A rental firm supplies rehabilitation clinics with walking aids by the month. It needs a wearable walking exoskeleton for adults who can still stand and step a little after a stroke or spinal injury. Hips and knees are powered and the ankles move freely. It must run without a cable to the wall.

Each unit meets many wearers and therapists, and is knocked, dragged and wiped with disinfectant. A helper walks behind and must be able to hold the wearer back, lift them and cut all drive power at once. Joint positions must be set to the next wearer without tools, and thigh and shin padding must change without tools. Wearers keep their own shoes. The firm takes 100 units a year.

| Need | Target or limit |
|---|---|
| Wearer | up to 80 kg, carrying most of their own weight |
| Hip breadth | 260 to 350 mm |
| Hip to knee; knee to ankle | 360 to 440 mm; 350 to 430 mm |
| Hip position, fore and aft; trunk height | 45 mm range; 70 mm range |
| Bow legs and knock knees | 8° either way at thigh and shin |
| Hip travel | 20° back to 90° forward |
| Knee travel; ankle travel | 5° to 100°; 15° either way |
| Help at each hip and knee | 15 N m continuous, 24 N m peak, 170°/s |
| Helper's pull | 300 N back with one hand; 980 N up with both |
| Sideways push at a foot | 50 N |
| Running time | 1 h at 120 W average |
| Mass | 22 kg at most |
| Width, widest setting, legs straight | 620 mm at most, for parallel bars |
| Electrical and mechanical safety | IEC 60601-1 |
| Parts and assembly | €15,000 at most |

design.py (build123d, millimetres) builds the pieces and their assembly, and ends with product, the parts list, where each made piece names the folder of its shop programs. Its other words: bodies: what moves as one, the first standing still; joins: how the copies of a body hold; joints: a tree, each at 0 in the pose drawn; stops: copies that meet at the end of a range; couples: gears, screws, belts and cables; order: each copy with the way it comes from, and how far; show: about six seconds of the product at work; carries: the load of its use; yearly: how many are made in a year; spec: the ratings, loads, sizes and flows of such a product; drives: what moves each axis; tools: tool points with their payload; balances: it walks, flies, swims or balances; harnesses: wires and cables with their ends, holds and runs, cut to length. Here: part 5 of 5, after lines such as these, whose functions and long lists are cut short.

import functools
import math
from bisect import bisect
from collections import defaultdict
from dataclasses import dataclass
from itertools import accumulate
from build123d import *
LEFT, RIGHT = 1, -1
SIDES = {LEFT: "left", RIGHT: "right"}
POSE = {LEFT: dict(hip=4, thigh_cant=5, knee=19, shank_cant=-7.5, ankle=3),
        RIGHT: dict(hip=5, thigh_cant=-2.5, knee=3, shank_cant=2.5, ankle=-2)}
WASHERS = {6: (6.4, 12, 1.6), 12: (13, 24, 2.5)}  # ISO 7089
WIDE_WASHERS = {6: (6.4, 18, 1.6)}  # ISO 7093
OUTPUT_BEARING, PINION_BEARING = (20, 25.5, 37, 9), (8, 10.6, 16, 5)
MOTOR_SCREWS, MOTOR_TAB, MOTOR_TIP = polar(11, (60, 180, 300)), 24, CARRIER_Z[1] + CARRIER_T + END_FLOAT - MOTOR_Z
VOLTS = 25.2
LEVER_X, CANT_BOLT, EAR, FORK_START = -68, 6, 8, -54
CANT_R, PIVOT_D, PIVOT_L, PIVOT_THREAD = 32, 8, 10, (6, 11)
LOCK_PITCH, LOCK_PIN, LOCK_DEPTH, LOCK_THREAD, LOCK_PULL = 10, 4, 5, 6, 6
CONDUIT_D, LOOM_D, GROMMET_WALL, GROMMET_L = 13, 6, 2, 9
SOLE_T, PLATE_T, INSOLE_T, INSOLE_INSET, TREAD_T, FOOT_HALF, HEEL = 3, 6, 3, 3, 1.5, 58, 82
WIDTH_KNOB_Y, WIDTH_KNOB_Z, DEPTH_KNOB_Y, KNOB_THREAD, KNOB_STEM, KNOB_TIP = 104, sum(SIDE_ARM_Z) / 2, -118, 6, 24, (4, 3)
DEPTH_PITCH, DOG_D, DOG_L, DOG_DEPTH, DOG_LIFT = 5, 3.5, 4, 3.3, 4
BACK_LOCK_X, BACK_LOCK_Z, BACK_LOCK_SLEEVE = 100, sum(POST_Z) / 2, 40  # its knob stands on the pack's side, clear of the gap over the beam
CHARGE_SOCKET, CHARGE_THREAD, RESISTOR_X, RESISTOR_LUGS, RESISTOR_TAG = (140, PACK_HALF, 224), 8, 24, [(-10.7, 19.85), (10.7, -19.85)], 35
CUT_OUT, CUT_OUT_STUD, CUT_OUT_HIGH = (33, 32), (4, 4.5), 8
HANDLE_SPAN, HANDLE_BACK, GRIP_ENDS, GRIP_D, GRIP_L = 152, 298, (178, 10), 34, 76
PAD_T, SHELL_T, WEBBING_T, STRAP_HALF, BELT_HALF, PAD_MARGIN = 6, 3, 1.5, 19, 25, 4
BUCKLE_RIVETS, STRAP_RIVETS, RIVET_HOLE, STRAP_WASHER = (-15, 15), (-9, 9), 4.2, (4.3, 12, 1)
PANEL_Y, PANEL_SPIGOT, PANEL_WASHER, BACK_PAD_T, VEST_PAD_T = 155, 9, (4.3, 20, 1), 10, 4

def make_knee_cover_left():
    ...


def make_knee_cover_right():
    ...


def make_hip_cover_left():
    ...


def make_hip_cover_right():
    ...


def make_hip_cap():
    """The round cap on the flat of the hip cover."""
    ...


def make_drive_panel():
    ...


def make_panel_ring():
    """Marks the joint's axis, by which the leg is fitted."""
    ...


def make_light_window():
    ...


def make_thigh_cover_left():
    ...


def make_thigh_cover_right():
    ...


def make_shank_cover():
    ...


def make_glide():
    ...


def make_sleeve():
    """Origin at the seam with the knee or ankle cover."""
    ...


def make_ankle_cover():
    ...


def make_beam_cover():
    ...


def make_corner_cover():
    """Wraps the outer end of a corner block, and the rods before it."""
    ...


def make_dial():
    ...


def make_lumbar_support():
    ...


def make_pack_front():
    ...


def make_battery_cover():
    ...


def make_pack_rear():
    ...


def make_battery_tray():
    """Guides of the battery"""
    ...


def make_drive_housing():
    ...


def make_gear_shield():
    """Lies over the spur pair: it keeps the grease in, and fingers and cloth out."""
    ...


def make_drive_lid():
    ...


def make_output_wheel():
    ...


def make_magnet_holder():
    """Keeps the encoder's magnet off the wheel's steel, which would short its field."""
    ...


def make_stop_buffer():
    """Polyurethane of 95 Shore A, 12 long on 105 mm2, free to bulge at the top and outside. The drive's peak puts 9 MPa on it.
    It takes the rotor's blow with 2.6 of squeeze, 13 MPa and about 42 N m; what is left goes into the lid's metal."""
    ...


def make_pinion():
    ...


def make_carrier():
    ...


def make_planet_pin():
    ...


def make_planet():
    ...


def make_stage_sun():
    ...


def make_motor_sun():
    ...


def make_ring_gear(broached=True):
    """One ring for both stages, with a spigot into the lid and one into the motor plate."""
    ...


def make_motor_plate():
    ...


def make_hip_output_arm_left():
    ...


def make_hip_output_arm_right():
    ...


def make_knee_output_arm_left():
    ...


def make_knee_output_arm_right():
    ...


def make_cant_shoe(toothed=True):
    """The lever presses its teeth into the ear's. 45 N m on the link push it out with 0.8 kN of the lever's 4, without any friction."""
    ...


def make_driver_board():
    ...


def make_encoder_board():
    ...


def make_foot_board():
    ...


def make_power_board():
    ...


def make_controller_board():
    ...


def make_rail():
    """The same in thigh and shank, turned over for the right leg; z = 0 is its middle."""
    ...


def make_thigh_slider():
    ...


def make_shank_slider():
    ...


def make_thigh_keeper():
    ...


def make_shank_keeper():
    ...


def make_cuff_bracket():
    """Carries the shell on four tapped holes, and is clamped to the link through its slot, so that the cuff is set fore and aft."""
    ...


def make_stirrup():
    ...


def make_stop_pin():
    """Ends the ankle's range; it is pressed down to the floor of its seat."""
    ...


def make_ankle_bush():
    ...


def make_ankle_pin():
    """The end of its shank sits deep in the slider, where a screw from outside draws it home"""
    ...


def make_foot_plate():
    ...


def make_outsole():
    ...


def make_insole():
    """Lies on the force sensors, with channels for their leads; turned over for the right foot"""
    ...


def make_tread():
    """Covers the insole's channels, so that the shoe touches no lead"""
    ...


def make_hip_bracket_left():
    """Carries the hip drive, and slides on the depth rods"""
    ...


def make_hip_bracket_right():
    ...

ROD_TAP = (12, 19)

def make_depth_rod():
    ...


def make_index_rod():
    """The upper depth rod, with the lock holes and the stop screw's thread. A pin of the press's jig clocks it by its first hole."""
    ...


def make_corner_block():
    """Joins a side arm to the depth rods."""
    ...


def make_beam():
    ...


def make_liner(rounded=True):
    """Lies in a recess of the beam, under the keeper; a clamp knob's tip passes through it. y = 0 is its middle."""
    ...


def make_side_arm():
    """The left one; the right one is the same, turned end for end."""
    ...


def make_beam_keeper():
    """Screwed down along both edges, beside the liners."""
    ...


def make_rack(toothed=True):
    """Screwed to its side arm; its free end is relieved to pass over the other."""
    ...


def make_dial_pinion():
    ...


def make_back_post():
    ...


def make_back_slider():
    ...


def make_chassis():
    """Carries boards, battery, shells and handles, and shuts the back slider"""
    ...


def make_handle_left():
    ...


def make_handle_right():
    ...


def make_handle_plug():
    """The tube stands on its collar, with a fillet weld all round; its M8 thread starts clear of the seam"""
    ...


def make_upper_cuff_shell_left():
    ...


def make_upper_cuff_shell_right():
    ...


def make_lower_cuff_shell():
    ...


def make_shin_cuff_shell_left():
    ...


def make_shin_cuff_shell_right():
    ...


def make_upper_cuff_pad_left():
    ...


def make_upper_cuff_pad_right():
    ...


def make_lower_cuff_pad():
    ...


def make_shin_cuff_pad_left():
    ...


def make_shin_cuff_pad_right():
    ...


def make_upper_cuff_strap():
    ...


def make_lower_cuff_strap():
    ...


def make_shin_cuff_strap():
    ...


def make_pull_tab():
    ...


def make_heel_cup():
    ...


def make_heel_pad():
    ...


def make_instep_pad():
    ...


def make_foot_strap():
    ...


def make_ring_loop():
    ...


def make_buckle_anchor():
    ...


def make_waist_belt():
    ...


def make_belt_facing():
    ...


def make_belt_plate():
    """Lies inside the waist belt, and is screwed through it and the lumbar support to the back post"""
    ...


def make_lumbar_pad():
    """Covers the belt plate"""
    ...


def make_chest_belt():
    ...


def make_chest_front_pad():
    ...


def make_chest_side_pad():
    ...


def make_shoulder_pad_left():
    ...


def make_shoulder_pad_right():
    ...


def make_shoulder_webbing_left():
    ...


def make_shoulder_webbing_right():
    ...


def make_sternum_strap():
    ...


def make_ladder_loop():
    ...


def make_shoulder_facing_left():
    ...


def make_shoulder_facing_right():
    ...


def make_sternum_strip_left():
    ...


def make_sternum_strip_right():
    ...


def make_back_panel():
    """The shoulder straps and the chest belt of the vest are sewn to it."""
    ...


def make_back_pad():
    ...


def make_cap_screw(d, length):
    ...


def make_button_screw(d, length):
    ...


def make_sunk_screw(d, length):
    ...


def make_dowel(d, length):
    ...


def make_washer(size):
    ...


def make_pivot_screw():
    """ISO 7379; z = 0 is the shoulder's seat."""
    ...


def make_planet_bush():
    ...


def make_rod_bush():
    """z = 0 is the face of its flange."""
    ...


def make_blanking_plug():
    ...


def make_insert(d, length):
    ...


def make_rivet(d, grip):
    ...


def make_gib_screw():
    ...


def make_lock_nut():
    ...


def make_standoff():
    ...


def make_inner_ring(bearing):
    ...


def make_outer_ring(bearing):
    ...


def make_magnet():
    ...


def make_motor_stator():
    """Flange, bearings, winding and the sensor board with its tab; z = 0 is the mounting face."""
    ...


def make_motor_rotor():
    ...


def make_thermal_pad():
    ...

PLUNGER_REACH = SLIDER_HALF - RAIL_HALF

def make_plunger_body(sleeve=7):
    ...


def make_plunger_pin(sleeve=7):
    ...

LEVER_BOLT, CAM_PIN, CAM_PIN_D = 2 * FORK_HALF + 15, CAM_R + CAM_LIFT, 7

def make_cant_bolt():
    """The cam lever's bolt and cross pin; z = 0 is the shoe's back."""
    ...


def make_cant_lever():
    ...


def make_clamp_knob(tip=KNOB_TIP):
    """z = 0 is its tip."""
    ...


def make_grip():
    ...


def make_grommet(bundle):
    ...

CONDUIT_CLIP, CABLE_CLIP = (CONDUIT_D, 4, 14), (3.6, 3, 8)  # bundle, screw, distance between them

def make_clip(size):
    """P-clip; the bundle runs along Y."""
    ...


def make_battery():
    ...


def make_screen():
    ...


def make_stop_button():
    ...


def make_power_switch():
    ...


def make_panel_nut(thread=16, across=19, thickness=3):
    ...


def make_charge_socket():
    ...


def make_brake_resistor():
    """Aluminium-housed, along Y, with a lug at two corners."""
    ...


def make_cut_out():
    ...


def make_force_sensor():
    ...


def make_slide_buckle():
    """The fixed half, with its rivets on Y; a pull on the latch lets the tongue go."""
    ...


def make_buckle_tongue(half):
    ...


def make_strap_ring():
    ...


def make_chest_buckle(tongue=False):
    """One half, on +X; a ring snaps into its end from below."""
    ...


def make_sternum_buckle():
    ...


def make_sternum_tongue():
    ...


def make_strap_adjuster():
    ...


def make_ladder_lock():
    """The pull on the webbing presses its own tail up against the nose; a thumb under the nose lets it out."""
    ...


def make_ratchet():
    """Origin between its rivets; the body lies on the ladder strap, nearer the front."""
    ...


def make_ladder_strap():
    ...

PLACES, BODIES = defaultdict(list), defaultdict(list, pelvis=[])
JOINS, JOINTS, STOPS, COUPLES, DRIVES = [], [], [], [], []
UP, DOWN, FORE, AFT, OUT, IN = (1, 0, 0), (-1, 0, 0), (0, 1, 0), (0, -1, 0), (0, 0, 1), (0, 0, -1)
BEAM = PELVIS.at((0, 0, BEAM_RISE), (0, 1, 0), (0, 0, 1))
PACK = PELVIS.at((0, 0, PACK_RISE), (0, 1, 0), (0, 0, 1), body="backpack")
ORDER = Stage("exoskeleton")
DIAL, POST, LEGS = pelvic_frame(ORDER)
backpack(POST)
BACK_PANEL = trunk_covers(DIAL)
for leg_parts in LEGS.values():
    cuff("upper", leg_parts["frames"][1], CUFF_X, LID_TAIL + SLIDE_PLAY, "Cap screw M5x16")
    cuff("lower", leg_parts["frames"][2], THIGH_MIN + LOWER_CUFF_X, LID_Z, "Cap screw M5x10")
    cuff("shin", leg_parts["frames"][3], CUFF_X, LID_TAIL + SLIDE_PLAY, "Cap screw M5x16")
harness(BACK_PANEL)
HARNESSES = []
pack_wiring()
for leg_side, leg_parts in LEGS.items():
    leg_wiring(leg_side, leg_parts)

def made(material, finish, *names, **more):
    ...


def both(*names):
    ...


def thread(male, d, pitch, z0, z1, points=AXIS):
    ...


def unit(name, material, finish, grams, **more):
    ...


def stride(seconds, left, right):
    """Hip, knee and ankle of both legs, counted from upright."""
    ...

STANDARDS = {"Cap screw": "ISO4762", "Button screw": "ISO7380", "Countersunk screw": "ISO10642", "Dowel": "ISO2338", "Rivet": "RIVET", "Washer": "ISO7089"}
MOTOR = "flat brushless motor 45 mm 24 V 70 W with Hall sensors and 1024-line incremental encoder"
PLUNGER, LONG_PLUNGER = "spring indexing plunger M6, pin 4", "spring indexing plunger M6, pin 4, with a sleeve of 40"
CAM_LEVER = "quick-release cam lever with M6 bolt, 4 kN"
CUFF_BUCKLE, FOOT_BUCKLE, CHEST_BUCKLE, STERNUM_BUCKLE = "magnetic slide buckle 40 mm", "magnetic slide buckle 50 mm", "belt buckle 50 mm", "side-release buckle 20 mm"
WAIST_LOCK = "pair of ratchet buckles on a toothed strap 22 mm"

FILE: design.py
GREY, WHITE, BLACK, ANODISED, CLOTH = "#b9c2c4 paint", "#f2f3f4 paint", "#1c1c1e plastic", "black anodised", "#1b1b1c fabric"
HEEL_STRIKE, MID_STANCE, PUSH_OFF, SWING, HIGH_STEP = (26, 4, 0), (3, 6, 3), (-16, 22, 4), (28, 62, 10), (80, 90, 8)
AS_DRAWN = [[POSE[side][kind] for kind in ("hip", "knee", "ankle")] for side in SIDES]

if __name__ == "__main__":
    assembly = Compound(children=[
        *[place * make_beam() for place in PLACES["Beam"]],  # Beam
        *[place * make_dowel(4, 10) for place in PLACES["Dowel 4x10"]],  # Dowel 4x10
        *[place * make_dial_pinion() for place in PLACES["Dial pinion"]],  # Dial pinion
        *[place * make_rack() for place in PLACES["Rack"]],  # Rack
        *[place * make_side_arm() for place in PLACES["Side arm"]],  # Side arm
        *[place * make_liner() for place in PLACES["Liner"]],  # Liner
        *[place * make_sunk_screw(4, 12) for place in PLACES["Countersunk screw M4x12"]],  # Countersunk screw M4x12
        *[place * make_beam_keeper() for place in PLACES["Beam keeper"]],  # Beam keeper
        *[place * make_button_screw(5, 16) for place in PLACES["Button screw M5x16"]],  # Button screw M5x16
        *[place * make_clamp_knob() for place in PLACES["Clamp knob"]],  # Clamp knob
        *[place * make_back_post() for place in PLACES["Back post"]],  # Back post
        *[place * make_sunk_screw(6, 16) for place in PLACES["Countersunk screw M6x16"]],  # Countersunk screw M6x16
        *[place * make_corner_block() for place in PLACES["Corner block"]],  # Corner block
        *[place * make_sunk_screw(6, 20) for place in PLACES["Countersunk screw M6x20"]],  # Countersunk screw M6x20
        *[place * make_depth_rod() for place in PLACES["Depth rod"]],  # Depth rod
        *[place * make_rod_bush() for place in PLACES["Rod bush"]],  # Rod bush
        *[place * make_index_rod() for place in PLACES["Index rod"]],  # Index rod
        *[place * make_clamp_knob((DOG_D, DOG_L)) for place in PLACES["Depth knob"]],  # Depth knob
        *[place * make_washer(WASHERS[12]) for place in PLACES["Washer M12"]],  # Washer M12
        *[place * make_button_screw(12, 16) for place in PLACES["Rod stop screw"]],  # Rod stop screw
        *[place * make_clip(CONDUIT_CLIP) for place in PLACES["Conduit clip"]],  # Conduit clip
        *[place * make_button_screw(4, 10) for place in PLACES["Button screw M4x10"]],  # Button screw M4x10
        *[place * make_drive_housing() for place in PLACES["Drive housing"]],  # Drive housing
        *[place * make_output_wheel() for place in PLACES["Output wheel"]],  # Output wheel
        *[place * make_outer_ring(OUTPUT_BEARING) for place in PLACES["Bearing 6904 outer ring"]],  # Bearing 6904 outer ring
        *[place * make_inner_ring(OUTPUT_BEARING) for place in PLACES["Bearing 6904 inner ring"]],  # Bearing 6904 inner ring
        *[place * make_pinion() for place in PLACES["Pinion"]],  # Pinion
        *[place * make_outer_ring(PINION_BEARING) for place in PLACES["Bearing 688 outer ring"]],  # Bearing 688 outer ring
        *[place * make_inner_ring(PINION_BEARING) for place in PLACES["Bearing 688 inner ring"]],  # Bearing 688 inner ring
        *[place * make_dowel(4, 16) for place in PLACES["Dowel 4x16"]],  # Dowel 4x16
        *[place * make_gear_shield() for place in PLACES["Gear shield"]],  # Gear shield
        *[place * make_hip_output_arm_left() for place in PLACES["Hip output arm left"]],  # Hip output arm left
        *[place * make_hip_output_arm_right() for place in PLACES["Hip output arm right"]],  # Hip output arm right
        *[place * make_knee_output_arm_left() for place in PLACES["Knee output arm left"]],  # Knee output arm left
        *[place * make_knee_output_arm_right() for place in PLACES["Knee output arm right"]],  # Knee output arm right
        *[place * make_stop_pin() for place in PLACES["Stop pin"]],  # Stop pin
        *[place * make_stop_buffer() for place in PLACES["Stop buffer"]],  # Stop buffer
        *[place * make_blanking_plug() for place in PLACES["Blanking plug"]],  # Blanking plug
        *[place * make_sunk_screw(5, 16) for place in PLACES["Countersunk screw M5x16"]],  # Countersunk screw M5x16
        *[place * make_magnet_holder() for place in PLACES["Magnet holder"]],  # Magnet holder
        *[place * make_magnet() for place in PLACES["Encoder magnet"]],  # Encoder magnet
        *[place * make_drive_lid() for place in PLACES["Drive lid"]],  # Drive lid
        *[place * make_cap_screw(5, 12) for place in PLACES["Cap screw M5x12"]],  # Cap screw M5x12
        *[place * make_stage_sun() for place in PLACES["Stage sun"]],  # Stage sun
        *[place * make_carrier() for place in PLACES["Carrier"]],  # Carrier
        *[place * make_planet() for place in PLACES["Planet"]],  # Planet
        *[place * make_planet_bush() for place in PLACES["Planet bush"]],  # Planet bush
        *[place * make_planet_pin() for place in PLACES["Planet pin"]],  # Planet pin
        *[place * make_ring_gear() for place in PLACES["Ring gear"]],  # Ring gear
        *[place * make_motor_sun() for place in PLACES["Motor sun"]],  # Motor sun
        *[place * make_motor_stator() for place in PLACES["Motor stator"]],  # Motor stator
        *[place * make_motor_rotor() for place in PLACES["Motor rotor"]],  # Motor rotor
        *[place * make_motor_plate() for place in PLACES["Motor plate"]],  # Motor plate
        *[place * make_sunk_screw(3, 8) for place in PLACES["Countersunk screw M3x8"]],  # Countersunk screw M3x8
        *[place * make_cap_screw(3, 25) for place in PLACES["Cap screw M3x25"]],  # Cap screw M3x25
        *[place * make_encoder_board() for place in PLACES["Encoder board"]],  # Encoder board
        *[place * make_button_screw(3, 6) for place in PLACES["Button screw M3x6"]],  # Button screw M3x6
        *[place * make_hip_bracket_left() for place in PLACES["Hip bracket left"]],  # Hip bracket left
        *[place * make_cap_screw(5, 20) for place in PLACES["Cap screw M5x20"]],  # Cap screw M5x20
        *[place * make_thermal_pad() for place in PLACES["Thermal pad"]],  # Thermal pad
        *[place * make_driver_board() for place in PLACES["Driver board"]],  # Driver board
        *[place * make_thigh_slider() for place in PLACES["Thigh slider"]],  # Thigh slider
        *[place * make_rail() for place in PLACES["Rail"]],  # Rail
        *[place * make_thigh_keeper() for place in PLACES["Thigh keeper"]],  # Thigh keeper
        *[place * make_sunk_screw(4, 16) for place in PLACES["Countersunk screw M4x16"]],  # Countersunk screw M4x16
        *[place * make_plunger_body() for place in PLACES["Plunger body"]],  # Plunger body
        *[place * make_plunger_pin() for place in PLACES["Plunger pin"]],  # Plunger pin
        *[place * make_gib_screw() for place in PLACES["Gib screw"]],  # Gib screw
        *[place * make_clip(CABLE_CLIP) for place in PLACES["Cable clip"]],  # Cable clip
        *[place * make_button_screw(3, 8) for place in PLACES["Button screw M3x8"]],  # Button screw M3x8
        *[place * make_cant_lever() for place in PLACES["Cant lever"]],  # Cant lever
        *[place * make_cant_bolt() for place in PLACES["Cant bolt"]],  # Cant bolt
        *[place * make_cant_shoe() for place in PLACES["Cant shoe"]],  # Cant shoe
        *[place * make_pivot_screw() for place in PLACES["Pivot screw"]],  # Pivot screw
        *[place * make_washer(WASHERS[6]) for place in PLACES["Washer M6"]],  # Washer M6
        *[place * make_lock_nut() for place in PLACES["Lock nut M6"]],  # Lock nut M6
        *[place * make_shank_slider() for place in PLACES["Shank slider"]],  # Shank slider
        *[place * make_shank_keeper() for place in PLACES["Shank keeper"]],  # Shank keeper
        *[place * make_foot_board() for place in PLACES["Foot board"]],  # Foot board
        *[place * make_foot_plate() for place in PLACES["Foot plate"]],  # Foot plate
        *[place * make_stirrup() for place in PLACES["Stirrup"]],  # Stirrup
        *[place * make_heel_cup() for place in PLACES["Heel cup"]],  # Heel cup
        *[place * make_rivet(4, 9) for place in PLACES["Rivet 4x9"]],  # Rivet 4x9
        *[place * make_outsole() for place in PLACES["Outsole"]],  # Outsole
        *[place * make_force_sensor() for place in PLACES["Force sensor"]],  # Force sensor
        *[place * make_insole() for place in PLACES["Insole"]],  # Insole
        *[place * make_tread() for place in PLACES["Tread"]],  # Tread
        *[place * make_heel_pad() for place in PLACES["Heel pad"]],  # Heel pad
        *[place * make_instep_pad() for place in PLACES["Instep pad"]],  # Instep pad
        *[place * make_foot_strap() for place in PLACES["Foot strap"]],  # Foot strap
        *[place * make_ring_loop() for place in PLACES["Ring loop"]],  # Ring loop
        *[place * make_buckle_anchor() for place in PLACES["Buckle anchor"]],  # Buckle anchor
        *[place * make_washer(STRAP_WASHER) for place in PLACES["Strap washer"]],  # Strap washer
        *[place * make_slide_buckle() for place in PLACES["Foot buckle"]],  # Foot buckle
        *[place * make_buckle_tongue(BELT_HALF) for place in PLACES["Foot buckle tongue"]],  # Foot buckle tongue
        *[place * make_strap_ring() for place in PLACES["Strap ring"]],  # Strap ring
        *[place * make_slide_buckle() for place in PLACES["Slide buckle"]],  # Slide buckle
        *[place * make_buckle_tongue(STRAP_HALF) for place in PLACES["Slide buckle tongue"]],  # Slide buckle tongue
        *[place * make_pull_tab() for place in PLACES["Pull tab"]],  # Pull tab
        *[place * make_ankle_bush() for place in PLACES["Ankle bush"]],  # Ankle bush
        *[place * make_ankle_pin() for place in PLACES["Ankle pin"]],  # Ankle pin
        *[place * make_sunk_screw(5, 12) for place in PLACES["Countersunk screw M5x12"]],  # Countersunk screw M5x12
        *[place * make_button_screw(8, 12) for place in PLACES["Button screw M8x12"]],  # Button screw M8x12
        *[place * make_corner_cover() for place in PLACES["Corner cover"]],  # Corner cover
        *[place * make_hip_bracket_right() for place in PLACES["Hip bracket right"]],  # Hip bracket right
        *[place * make_chassis() for place in PLACES["Chassis"]],  # Chassis
        *[place * make_standoff() for place in PLACES["Standoff"]],  # Standoff
        *[place * make_handle_left() for place in PLACES["Handle left"]],  # Handle left
        *[place * make_handle_plug() for place in PLACES["Handle plug"]],  # Handle plug
        *[place * make_grip() for place in PLACES["Grip"]],  # Grip
        *[place * make_button_screw(8, 30) for place in PLACES["Button screw M8x30"]],  # Button screw M8x30
        *[place * make_handle_right() for place in PLACES["Handle right"]],  # Handle right
        *[place * make_back_slider() for place in PLACES["Back slider"]],  # Back slider
        *[place * make_plunger_body(BACK_LOCK_SLEEVE) for place in PLACES["Long plunger body"]],  # Long plunger body
        *[place * make_plunger_pin(BACK_LOCK_SLEEVE) for place in PLACES["Long plunger pin"]],  # Long plunger pin
        *[place * make_battery_tray() for place in PLACES["Battery tray"]],  # Battery tray
        *[place * make_button_screw(3, 10) for place in PLACES["Button screw M3x10"]],  # Button screw M3x10

        *[place * make_brake_resistor() for place in PLACES["Brake resistor"]],  # Brake resistor
        *[place * make_cut_out() for place in PLACES["Thermal cut-out"]],  # Thermal cut-out
        *[place * make_cap_screw(3, 6) for place in PLACES["Cap screw M3x6"]],  # Cap screw M3x6
        *[place * make_insert(3, 4) for place in PLACES["Insert M3"]],  # Insert M3
        *[place * make_power_board() for place in PLACES["Power board"]],  # Power board
        *[place * make_controller_board() for place in PLACES["Controller board"]],  # Controller board
        *[place * make_battery() for place in PLACES["Battery"]],  # Battery
        *[place * make_pack_rear() for place in PLACES["Pack rear"]],  # Pack rear
        *[place * make_insert(4, 6) for place in PLACES["Insert M4"]],  # Insert M4
        *[place * make_screen() for place in PLACES["Screen"]],  # Screen
        *[place * make_stop_button() for place in PLACES["Stop button"]],  # Stop button
        *[place * make_panel_nut() for place in PLACES["Panel nut"]],  # Panel nut
        *[place * make_power_switch() for place in PLACES["Power switch"]],  # Power switch
        *[place * make_charge_socket() for place in PLACES["Charge socket"]],  # Charge socket
        *[place * make_panel_nut(CHARGE_THREAD, 11, 2) for place in PLACES["Socket nut"]],  # Socket nut
        *[place * make_grommet(CONDUIT_D) for place in PLACES["Conduit grommet"]],  # Conduit grommet
        *[place * make_pack_front() for place in PLACES["Pack front"]],  # Pack front
        *[place * make_back_panel() for place in PLACES["Back panel"]],  # Back panel
        *[place * make_washer(PANEL_WASHER) for place in PLACES["Panel washer"]],  # Panel washer
        *[place * make_cap_screw(4, 60) for place in PLACES["Cap screw M4x60"]],  # Cap screw M4x60
        *[place * make_battery_cover() for place in PLACES["Battery cover"]],  # Battery cover
        *[place * make_beam_cover() for place in PLACES["Beam cover"]],  # Beam cover
        *[place * make_cap_screw(4, 30) for place in PLACES["Cap screw M4x30"]],  # Cap screw M4x30
        *[place * make_dial() for place in PLACES["Dial"]],  # Dial
        *[place * make_dowel(3, 20) for place in PLACES["Dowel 3x20"]],  # Dowel 3x20
        *[place * make_lumbar_support() for place in PLACES["Lumbar support"]],  # Lumbar support
        *[place * make_sleeve() for place in PLACES["Sleeve"]],  # Sleeve
        *[place * make_sunk_screw(3, 30) for place in PLACES["Countersunk screw M3x30"]],  # Countersunk screw M3x30
        *[place * make_hip_cover_left() for place in PLACES["Hip cover left"]],  # Hip cover left
        *[place * make_drive_panel() for place in PLACES["Drive panel"]],  # Drive panel
        *[place * make_panel_ring() for place in PLACES["Panel ring"]],  # Panel ring
        *[place * make_light_window() for place in PLACES["Light window"]],  # Light window
        *[place * make_hip_cap() for place in PLACES["Hip cap"]],  # Hip cap
        *[place * make_grommet(LOOM_D) for place in PLACES["Loom grommet"]],  # Loom grommet
        *[place * make_cap_screw(3, 16) for place in PLACES["Cap screw M3x16"]],  # Cap screw M3x16
        *[place * make_knee_cover_left() for place in PLACES["Knee cover left"]],  # Knee cover left
        *[place * make_thigh_cover_left() for place in PLACES["Thigh cover left"]],  # Thigh cover left
        *[place * make_glide() for place in PLACES["Glide"]],  # Glide
        *[place * make_sunk_screw(3, 16) for place in PLACES["Countersunk screw M3x16"]],  # Countersunk screw M3x16
        *[place * make_shank_cover() for place in PLACES["Shank cover"]],  # Shank cover
        *[place * make_ankle_cover() for place in PLACES["Ankle cover"]],  # Ankle cover
        *[place * make_sunk_screw(3, 20) for place in PLACES["Countersunk screw M3x20"]],  # Countersunk screw M3x20
        *[place * make_hip_cover_right() for place in PLACES["Hip cover right"]],  # Hip cover right
        *[place * make_knee_cover_right() for place in PLACES["Knee cover right"]],  # Knee cover right
        *[place * make_thigh_cover_right() for place in PLACES["Thigh cover right"]],  # Thigh cover right
        *[place * make_upper_cuff_shell_left() for place in PLACES["Upper cuff shell left"]],  # Upper cuff shell left
        *[place * make_cuff_bracket() for place in PLACES["Cuff bracket"]],  # Cuff bracket
        *[place * make_cap_screw(5, 16) for place in PLACES["Cap screw M5x16"]],  # Cap screw M5x16
        *[place * make_cap_screw(5, 10) for place in PLACES["Cap screw M5x10"]],  # Cap screw M5x10
        *[place * make_rivet(4, 6) for place in PLACES["Rivet 4x6"]],  # Rivet 4x6
        *[place * make_rivet(4, 5.5) for place in PLACES["Rivet 4x5.5"]],  # Rivet 4x5.5
        *[place * make_upper_cuff_strap() for place in PLACES["Upper cuff strap"]],  # Upper cuff strap
        *[place * make_rivet(4, 8.5) for place in PLACES["Rivet 4x8.5"]],  # Rivet 4x8.5
        *[place * make_upper_cuff_pad_left() for place in PLACES["Upper cuff pad left"]],  # Upper cuff pad left
        *[place * make_lower_cuff_shell() for place in PLACES["Lower cuff shell"]],  # Lower cuff shell
        *[place * make_lower_cuff_strap() for place in PLACES["Lower cuff strap"]],  # Lower cuff strap
        *[place * make_lower_cuff_pad() for place in PLACES["Lower cuff pad"]],  # Lower cuff pad
        *[place * make_shin_cuff_shell_left() for place in PLACES["Shin cuff shell left"]],  # Shin cuff shell left
        *[place * make_shin_cuff_strap() for place in PLACES["Shin cuff strap"]],  # Shin cuff strap
        *[place * make_shin_cuff_pad_left() for place in PLACES["Shin cuff pad left"]],  # Shin cuff pad left
        *[place * make_upper_cuff_shell_right() for place in PLACES["Upper cuff shell right"]],  # Upper cuff shell right
        *[place * make_upper_cuff_pad_right() for place in PLACES["Upper cuff pad right"]],  # Upper cuff pad right
        *[place * make_shin_cuff_shell_right() for place in PLACES["Shin cuff shell right"]],  # Shin cuff shell right
        *[place * make_shin_cuff_pad_right() for place in PLACES["Shin cuff pad right"]],  # Shin cuff pad right
        *[place * make_waist_belt() for place in PLACES["Waist belt"]],  # Waist belt
        *[place * make_belt_plate() for place in PLACES["Belt plate"]],  # Belt plate
        *[place * make_sunk_screw(5, 70) for place in PLACES["Countersunk screw M5x70"]],  # Countersunk screw M5x70
        *[place * make_lumbar_pad() for place in PLACES["Lumbar pad"]],  # Lumbar pad
        *[place * make_ratchet() for place in PLACES["Ratchet"]],  # Ratchet
        *[place * make_ladder_strap() for place in PLACES["Ladder strap"]],  # Ladder strap
        *[place * make_belt_facing() for place in PLACES["Belt facing"]],  # Belt facing
        *[place * make_washer(WIDE_WASHERS[6]) for place in PLACES["Wide washer M6"]],  # Wide washer M6
        *[place * make_rivet(6, 5.6) for place in PLACES["Rivet 6x5.6"]],  # Rivet 6x5.6
        *[place * make_chest_belt() for place in PLACES["Chest belt"]],  # Chest belt
        *[place * make_chest_front_pad() for place in PLACES["Chest front pad"]],  # Chest front pad
        *[place * make_chest_buckle() for place in PLACES["Chest buckle"]],  # Chest buckle
        *[place * make_chest_buckle(True) for place in PLACES["Chest buckle tongue"]],  # Chest buckle tongue
        *[place * make_chest_side_pad() for place in PLACES["Chest side pad"]],  # Chest side pad
        *[place * make_shoulder_pad_left() for place in PLACES["Shoulder pad left"]],  # Shoulder pad left
        *[place * make_shoulder_webbing_left() for place in PLACES["Shoulder webbing left"]],  # Shoulder webbing left
        *[place * make_strap_adjuster() for place in PLACES["Strap adjuster"]],  # Strap adjuster
        *[place * make_ladder_loop() for place in PLACES["Ladder loop"]],  # Ladder loop
        *[place * make_ladder_lock() for place in PLACES["Ladder lock"]],  # Ladder lock
        *[place * make_shoulder_facing_left() for place in PLACES["Shoulder facing left"]],  # Shoulder facing left
        *[place * make_shoulder_facing_right() for place in PLACES["Shoulder facing right"]],  # Shoulder facing right
        *[place * make_sternum_strip_left() for place in PLACES["Sternum strip left"]],  # Sternum strip left
        *[place * make_sternum_strip_right() for place in PLACES["Sternum strip right"]],  # Sternum strip right
        *[place * make_shoulder_pad_right() for place in PLACES["Shoulder pad right"]],  # Shoulder pad right
        *[place * make_shoulder_webbing_right() for place in PLACES["Shoulder webbing right"]],  # Shoulder webbing right
        *[place * make_sternum_strap() for place in PLACES["Sternum strap"]],  # Sternum strap
        *[place * make_sternum_buckle() for place in PLACES["Sternum buckle"]],  # Sternum buckle
        *[place * make_sternum_tongue() for place in PLACES["Sternum buckle tongue"]],  # Sternum buckle tongue
        *[place * make_back_pad() for place in PLACES["Back pad"]],  # Back pad
    ])

product = {
    "name": "Gait-training exoskeleton",
    "yearly": 100,
    "pieces": {
        **made("PA12", GREY, *both("Hip cover", "Thigh cover", "Knee cover"), "Shank cover", "Ankle cover", "Beam cover", "Corner cover", "Pack rear"),
        **made("PA12", WHITE, "Sleeve", "Panel ring"),
        **made("resin", "white plastic", "Light window"),
        **made("PA12", BLACK, "Drive panel", "Hip cap", "Glide", "Dial", "Lumbar support", "Pack front", "Battery cover", "Battery tray", "Heel cup"),
        **made("aluminium 6061-T6", ANODISED, "Drive housing", "Drive lid", "Motor plate", "Thigh slider", "Shank slider", "Thigh keeper", "Shank keeper", "Beam", "Corner block", "Back post", "Back slider"),
        **made("aluminium 6061-T6", "aluminium", "Cuff bracket", "Magnet holder"),
        **made("aluminium 6061-T6", WHITE, *both("Handle"), "Handle plug"),
        **made("aluminium 7075-T6", ANODISED, "Rail", "Stirrup", "Side arm", "Rack", *both("Hip bracket", "Hip output arm", "Knee output arm")),
        **made("aluminium 5052-H32", ANODISED, "Foot plate", "Chassis", "Beam keeper", "Belt plate"),
        **made("aluminium 6061-T6", ANODISED, *both("Upper cuff shell", "Shin cuff shell"), "Lower cuff shell"),
        **made("alloy steel 42CrMo4", "blackened steel", "Ring gear", "Carrier", "Ankle pin"),
        **made("case-hardening steel 16MnCr5", "steel", "Output wheel", "Pinion", "Planet", "Stage sun", "Motor sun"),
        **made("bearing steel 100Cr6", "steel", "Planet pin", "Stop pin"),
        **made("stainless steel 303", "stainless steel", "Dial pinion", "Cant shoe"),
        **made("alloy steel 42CrMo4", "chrome", "Depth rod", "Index rod"),
        **made("acetal (POM)", BLACK, "Ankle bush", "Gear shield", "Liner"),
        **made("rubber", "black rubber", "Outsole", "Tread"),
        **made("foam", "black rubber", "Insole"),  # firm cross-linked polyethylene with closed cells
        **made("rubber", "black rubber", "Stop buffer"),  # cast polyurethane sheet of 95 Shore A
        **made("foam", CLOTH, *both("Upper cuff pad", "Shin cuff pad"), "Lower cuff pad", "Heel pad", "Back pad", "Lumbar pad", "Waist belt"),
        **made("fabric", CLOTH, *both("Shoulder pad", "Shoulder facing", "Sternum strip", "Shoulder webbing"), "Upper cuff strap", "Lower cuff strap", "Shin cuff strap", "Instep pad", "Foot strap",
               "Belt facing", "Chest belt", "Chest front pad", "Chest side pad", "Sternum strap", "Ladder loop", "Back panel", "Ring loop", "Buckle anchor"),
        **made("fabric", "#e02a26 fabric", "Pull tab"),
        **made("FR4", "green", "Driver board", "Encoder board", "Foot board", "Power board", "Controller board"),
        **{name: {"bought": f"{STANDARDS[kind]} {size}"} for name in PLACES for kind, _, size in [name.rpartition(" ")] if kind in STANDARDS},
        **{f"Bearing 688 {ring} ring": {"bought": "BEARING 688"} for ring in ("inner", "outer")},
        **{f"Bearing 6904 {ring} ring": unit("deep groove ball bearing 6904 ZZ, 20 x 37 x 9", "steel", "steel", grams) for ring, grams in (("inner", 12), ("outer", 25))},
        "Insert M3": {"bought": "INSERT M3x4"},
        "Insert M4": {"bought": "INSERT M4x6"},
        "Gib screw": {"bought": "ISO4026 M6x12"},  # with an acetal tip and a locking patch
        "Lock nut M6": {"bought": "ISO7040 M6"},
        "Standoff": {"bought": "STANDOFF M3x10"},
        "Charge socket": {"bought": "JACK 5.5x2.1"},
        "Encoder magnet": {"bought": "MAGNET 6x2.5"},  # magnetised across its diameter
        "Panel washer": unit("wide washer 4.3 x 20 x 1", "steel", "blackened steel", 2.4),
        "Strap washer": unit("wide washer 4.3 x 12 x 1", "steel", "blackened steel", 0.8),
        "Wide washer M6": unit("wide washer ISO 7093 6.4 x 18 x 1.6", "steel", "blackened steel", 2.8),
        "Rod stop screw": unit("button head screw M12 x 16", "steel", "blackened steel", 24, threads=thread(True, ROD_TAP[0], 1.75, 0, -16)),
        "Pivot screw": unit("shoulder screw ISO 7379, shoulder 8 x 10, M6", "steel", "blackened steel", 11, threads=thread(True, PIVOT_THREAD[0], 1, 0, -PIVOT_THREAD[1])),
        "Planet bush": unit("oil-filled sintered bronze bush 4 x 7 x 5", "sintered bronze", "bronze", 0.9),
        "Rod bush": unit("flanged wrapped bush ISO 3547 16 x 18 x 12, steel-backed bronze with PTFE, 250 MPa static", "steel", "zinc steel", 6),
        "Blanking plug": unit("blanking plug for a hole of 6", "rubber NBR", "black rubber", 0.2),
        "Motor stator": unit(MOTOR, "aluminium", "aluminium", 91, threads=thread(False, 3, 0.5, 0, 6, MOTOR_SCREWS)),
        "Motor rotor": unit(MOTOR, "steel", "steel", 50),
        "Thermal pad": unit("silicone gap pad 20 x 20 x 4", "silicone", "light blue rubber", 4),
        "Plunger body": unit(PLUNGER, "stainless steel", "stainless steel", 4, threads=thread(True, LOCK_THREAD, 1, 0, 1 - PLUNGER_REACH)),
        "Plunger pin": unit(PLUNGER, "stainless steel", "blackened steel", 5),
        "Long plunger body": unit(LONG_PLUNGER, "stainless steel", "stainless steel", 12, threads=thread(True, LOCK_THREAD, 1, 0, 1 - PLUNGER_REACH)),
        "Long plunger pin": unit(LONG_PLUNGER, "stainless steel", "blackened steel", 8),
        "Cant bolt": unit(CAM_LEVER, "steel", "zinc steel", 19, threads=thread(True, CANT_BOLT, 1, 10 - LEVER_BOLT, -LEVER_BOLT)),
        "Cant lever": unit(CAM_LEVER, "aluminium", "#5a5d60 paint", 24),
        "Clamp knob": unit("star knob screw M6 x 18 with a brass tip", "steel", BLACK, 12, threads=thread(True, KNOB_THREAD, 1, KNOB_STEM - 6, KNOB_TIP[1])),
        "Depth knob": unit("star knob screw M6 x 18 with a hardened dog point 3.5 and a locking patch", "steel", BLACK, 12, threads=thread(True, KNOB_THREAD, 1, KNOB_STEM - 6, DOG_L)),
        "Grip": unit("foam handle grip 18 x 34 x 76", "foam", "black rubber", 12),
        "Conduit grommet": unit("split conduit grommet NW10", "rubber", "black rubber", 2),
        "Loom grommet": unit("split cable grommet 6 for a hole of 10", "rubber", "black rubber", 1),
        "Conduit clip": unit("P-clip 13", "PA6", BLACK, 2),
        "Cable clip": unit("P-clip 3.6", "PA6", BLACK, 0.5),
        "Battery": unit("lithium-ion battery pack of 7 pouch cells in a hard case, 25.2 V 6 Ah 151 Wh 20 A with protection board and thermistor", "ABS", "#30343a plastic", 760),
        "Screen": unit("7 inch serial touch screen 5 V 2.5 W", "glass", "#1d3350 plastic", 230),
        "Stop button": unit("latching emergency stop switch 16 mm, normally closed, 30 V 3 A", "PA6", "red plastic", 18, threads=thread(True, 16, 1, 0, -12)),
        "Power switch": unit("latching push switch 16 mm 36 V 3 A", "stainless steel", "stainless steel", 16, threads=thread(True, 16, 1, 0, -12)),
        "Panel nut": unit("panel nut M16 x 1", "brass", "nickel", 3, threads=thread(False, 16, 1, 0, 3)),
        "Socket nut": unit("panel nut M8 x 1", "brass", "nickel", 1, threads=thread(False, CHARGE_THREAD, 1, 0, 2)),
        "Brake resistor": unit("aluminium-housed wirewound resistor HS50, 6.8 ohm", "aluminium", "brass", 32),
        "Thermal cut-out": unit("screw-in bimetal thermal cut-out M4, opens at 65 C and stays open, 36 V DC 10 A", "aluminium", "aluminium", 3, threads=thread(True, CUT_OUT_STUD[0], 0.7, 0, -CUT_OUT_STUD[1])),
        "Force sensor": unit("film force sensor 25 mm 0 to 1000 N", "PET", "dark grey plastic", 1),
        "Slide buckle": unit(CUFF_BUCKLE, "PA6", "#3a3c40 plastic", 15),
        "Slide buckle tongue": unit(CUFF_BUCKLE, "PA6", "#3a3c40 plastic", 7),
        "Foot buckle": unit(FOOT_BUCKLE, "PA6", "#3a3c40 plastic", 15),
        "Foot buckle tongue": unit(FOOT_BUCKLE, "PA6", "#3a3c40 plastic", 8),
        "Strap ring": unit("welded rectangular strap ring 50 mm", "stainless steel", "stainless steel", 7),
        "Chest buckle": unit(CHEST_BUCKLE, "acetal (POM)", BLACK, 9),
        "Chest buckle tongue": unit(CHEST_BUCKLE, "acetal (POM)", BLACK, 10),
        "Sternum buckle": unit(STERNUM_BUCKLE, "acetal (POM)", BLACK, 4),
        "Sternum buckle tongue": unit(STERNUM_BUCKLE, "acetal (POM)", BLACK, 2),
        "Strap adjuster": unit("three-bar strap slider 20 mm", "acetal (POM)", BLACK, 2),
        "Ladder lock": unit("ladder lock 20 mm", "acetal (POM)", BLACK, 2.5),
        "Ratchet": unit(WAIST_LOCK, "PA6", "#2a2c30 plastic", 24),
        "Ladder strap": unit(WAIST_LOCK, "TPU", "#2a2c30 plastic", 14),
    },
    "bodies": BODIES,
    # Under "press": inserts are melted in, and dowels are driven in with retaining compound
    # Under "glue": pads are held by hook-and-loop tape
    # Under "tie": webbing is wound round a bar and made fast on itself; short tails are stitched, long ones are pulled tight and lie on hook-and-loop tape or are pinched by a ladder lock
    # Under "weld": a fillet of 2 round each end of a handle; it is not drawn
    # All screws in metal are set with medium threadlocker, which has no join of its own
    "joins": JOINS,
    "joints": JOINTS,
    "stops": STOPS,
    "couples": COUPLES,
    "drives": DRIVES,
    # The soles carry nothing in swing: the wearer lifts the legs, and the drives help. In stance a wearer of 80 kg stands on one foot plate, which lies on the floor.
    "tools": [{"on": parts["foot"]["plate"], "at": parts["foot"]["floor"].point(), "payload_kg": 0} for parts in LEGS.values()],
    "carries": [{"on": [LEGS[RIGHT]["foot"]["plate"]], "newtons": 800}],
    "harnesses": HARNESSES,
    "order": ORDER.steps,
    "balances": True,  # it walks, but its wearer keeps the balance; unworn it hangs on a stand
    "show": [stride(0.6, SWING, MID_STANCE), stride(0.6, HEEL_STRIKE, PUSH_OFF), stride(0.6, MID_STANCE, SWING), stride(0.6, PUSH_OFF, HEEL_STRIKE),
             stride(0.6, SWING, MID_STANCE), stride(0.6, HIGH_STEP, MID_STANCE), stride(0.8, MID_STANCE, MID_STANCE), stride(0.8, MID_STANCE, HIGH_STEP), stride(0.8, *AS_DRAWN)],
    "spec": {"grams": 19500, "volts": VOLTS, "watts": 120, "run_hours": 1,
             # A helper holds the wearer back by one handle, or up by both; the drives at their peak, and the belt's share of it; a push at the side of a foot;
             # the wearer's weight on the ball of the foot, against the ankle's stop
             "loads": [{"on": "Handle left-1", "newtons": 300, "way": PACK.way(OUT), "at": PACK.point((sum(GRIP_ENDS) / 2, HANDLE_SPAN, HANDLE_BACK))},
                       {"on": "Handle right-1", "newtons": 490, "way": PACK.way(UP), "at": PACK.point((sum(GRIP_ENDS) / 2, -HANDLE_SPAN, HANDLE_BACK))},
                       *({"joint": drive["joint"], "newton_metres": drive["peak"]} for drive in DRIVES[2:]),
                       {"joint": "right ankle", "newton_metres": 98},
                       {"on": "Belt plate-1", "newtons": 330, "way": BEAM.way(IN)},
                       {"on": LEGS[RIGHT]["foot"]["plate"], "newtons": 50, "way": [1, 0, 0], "at": LEGS[RIGHT]["foot"]["floor"].point((0, 0, SOLE_T + PLATE_T))}]},
}
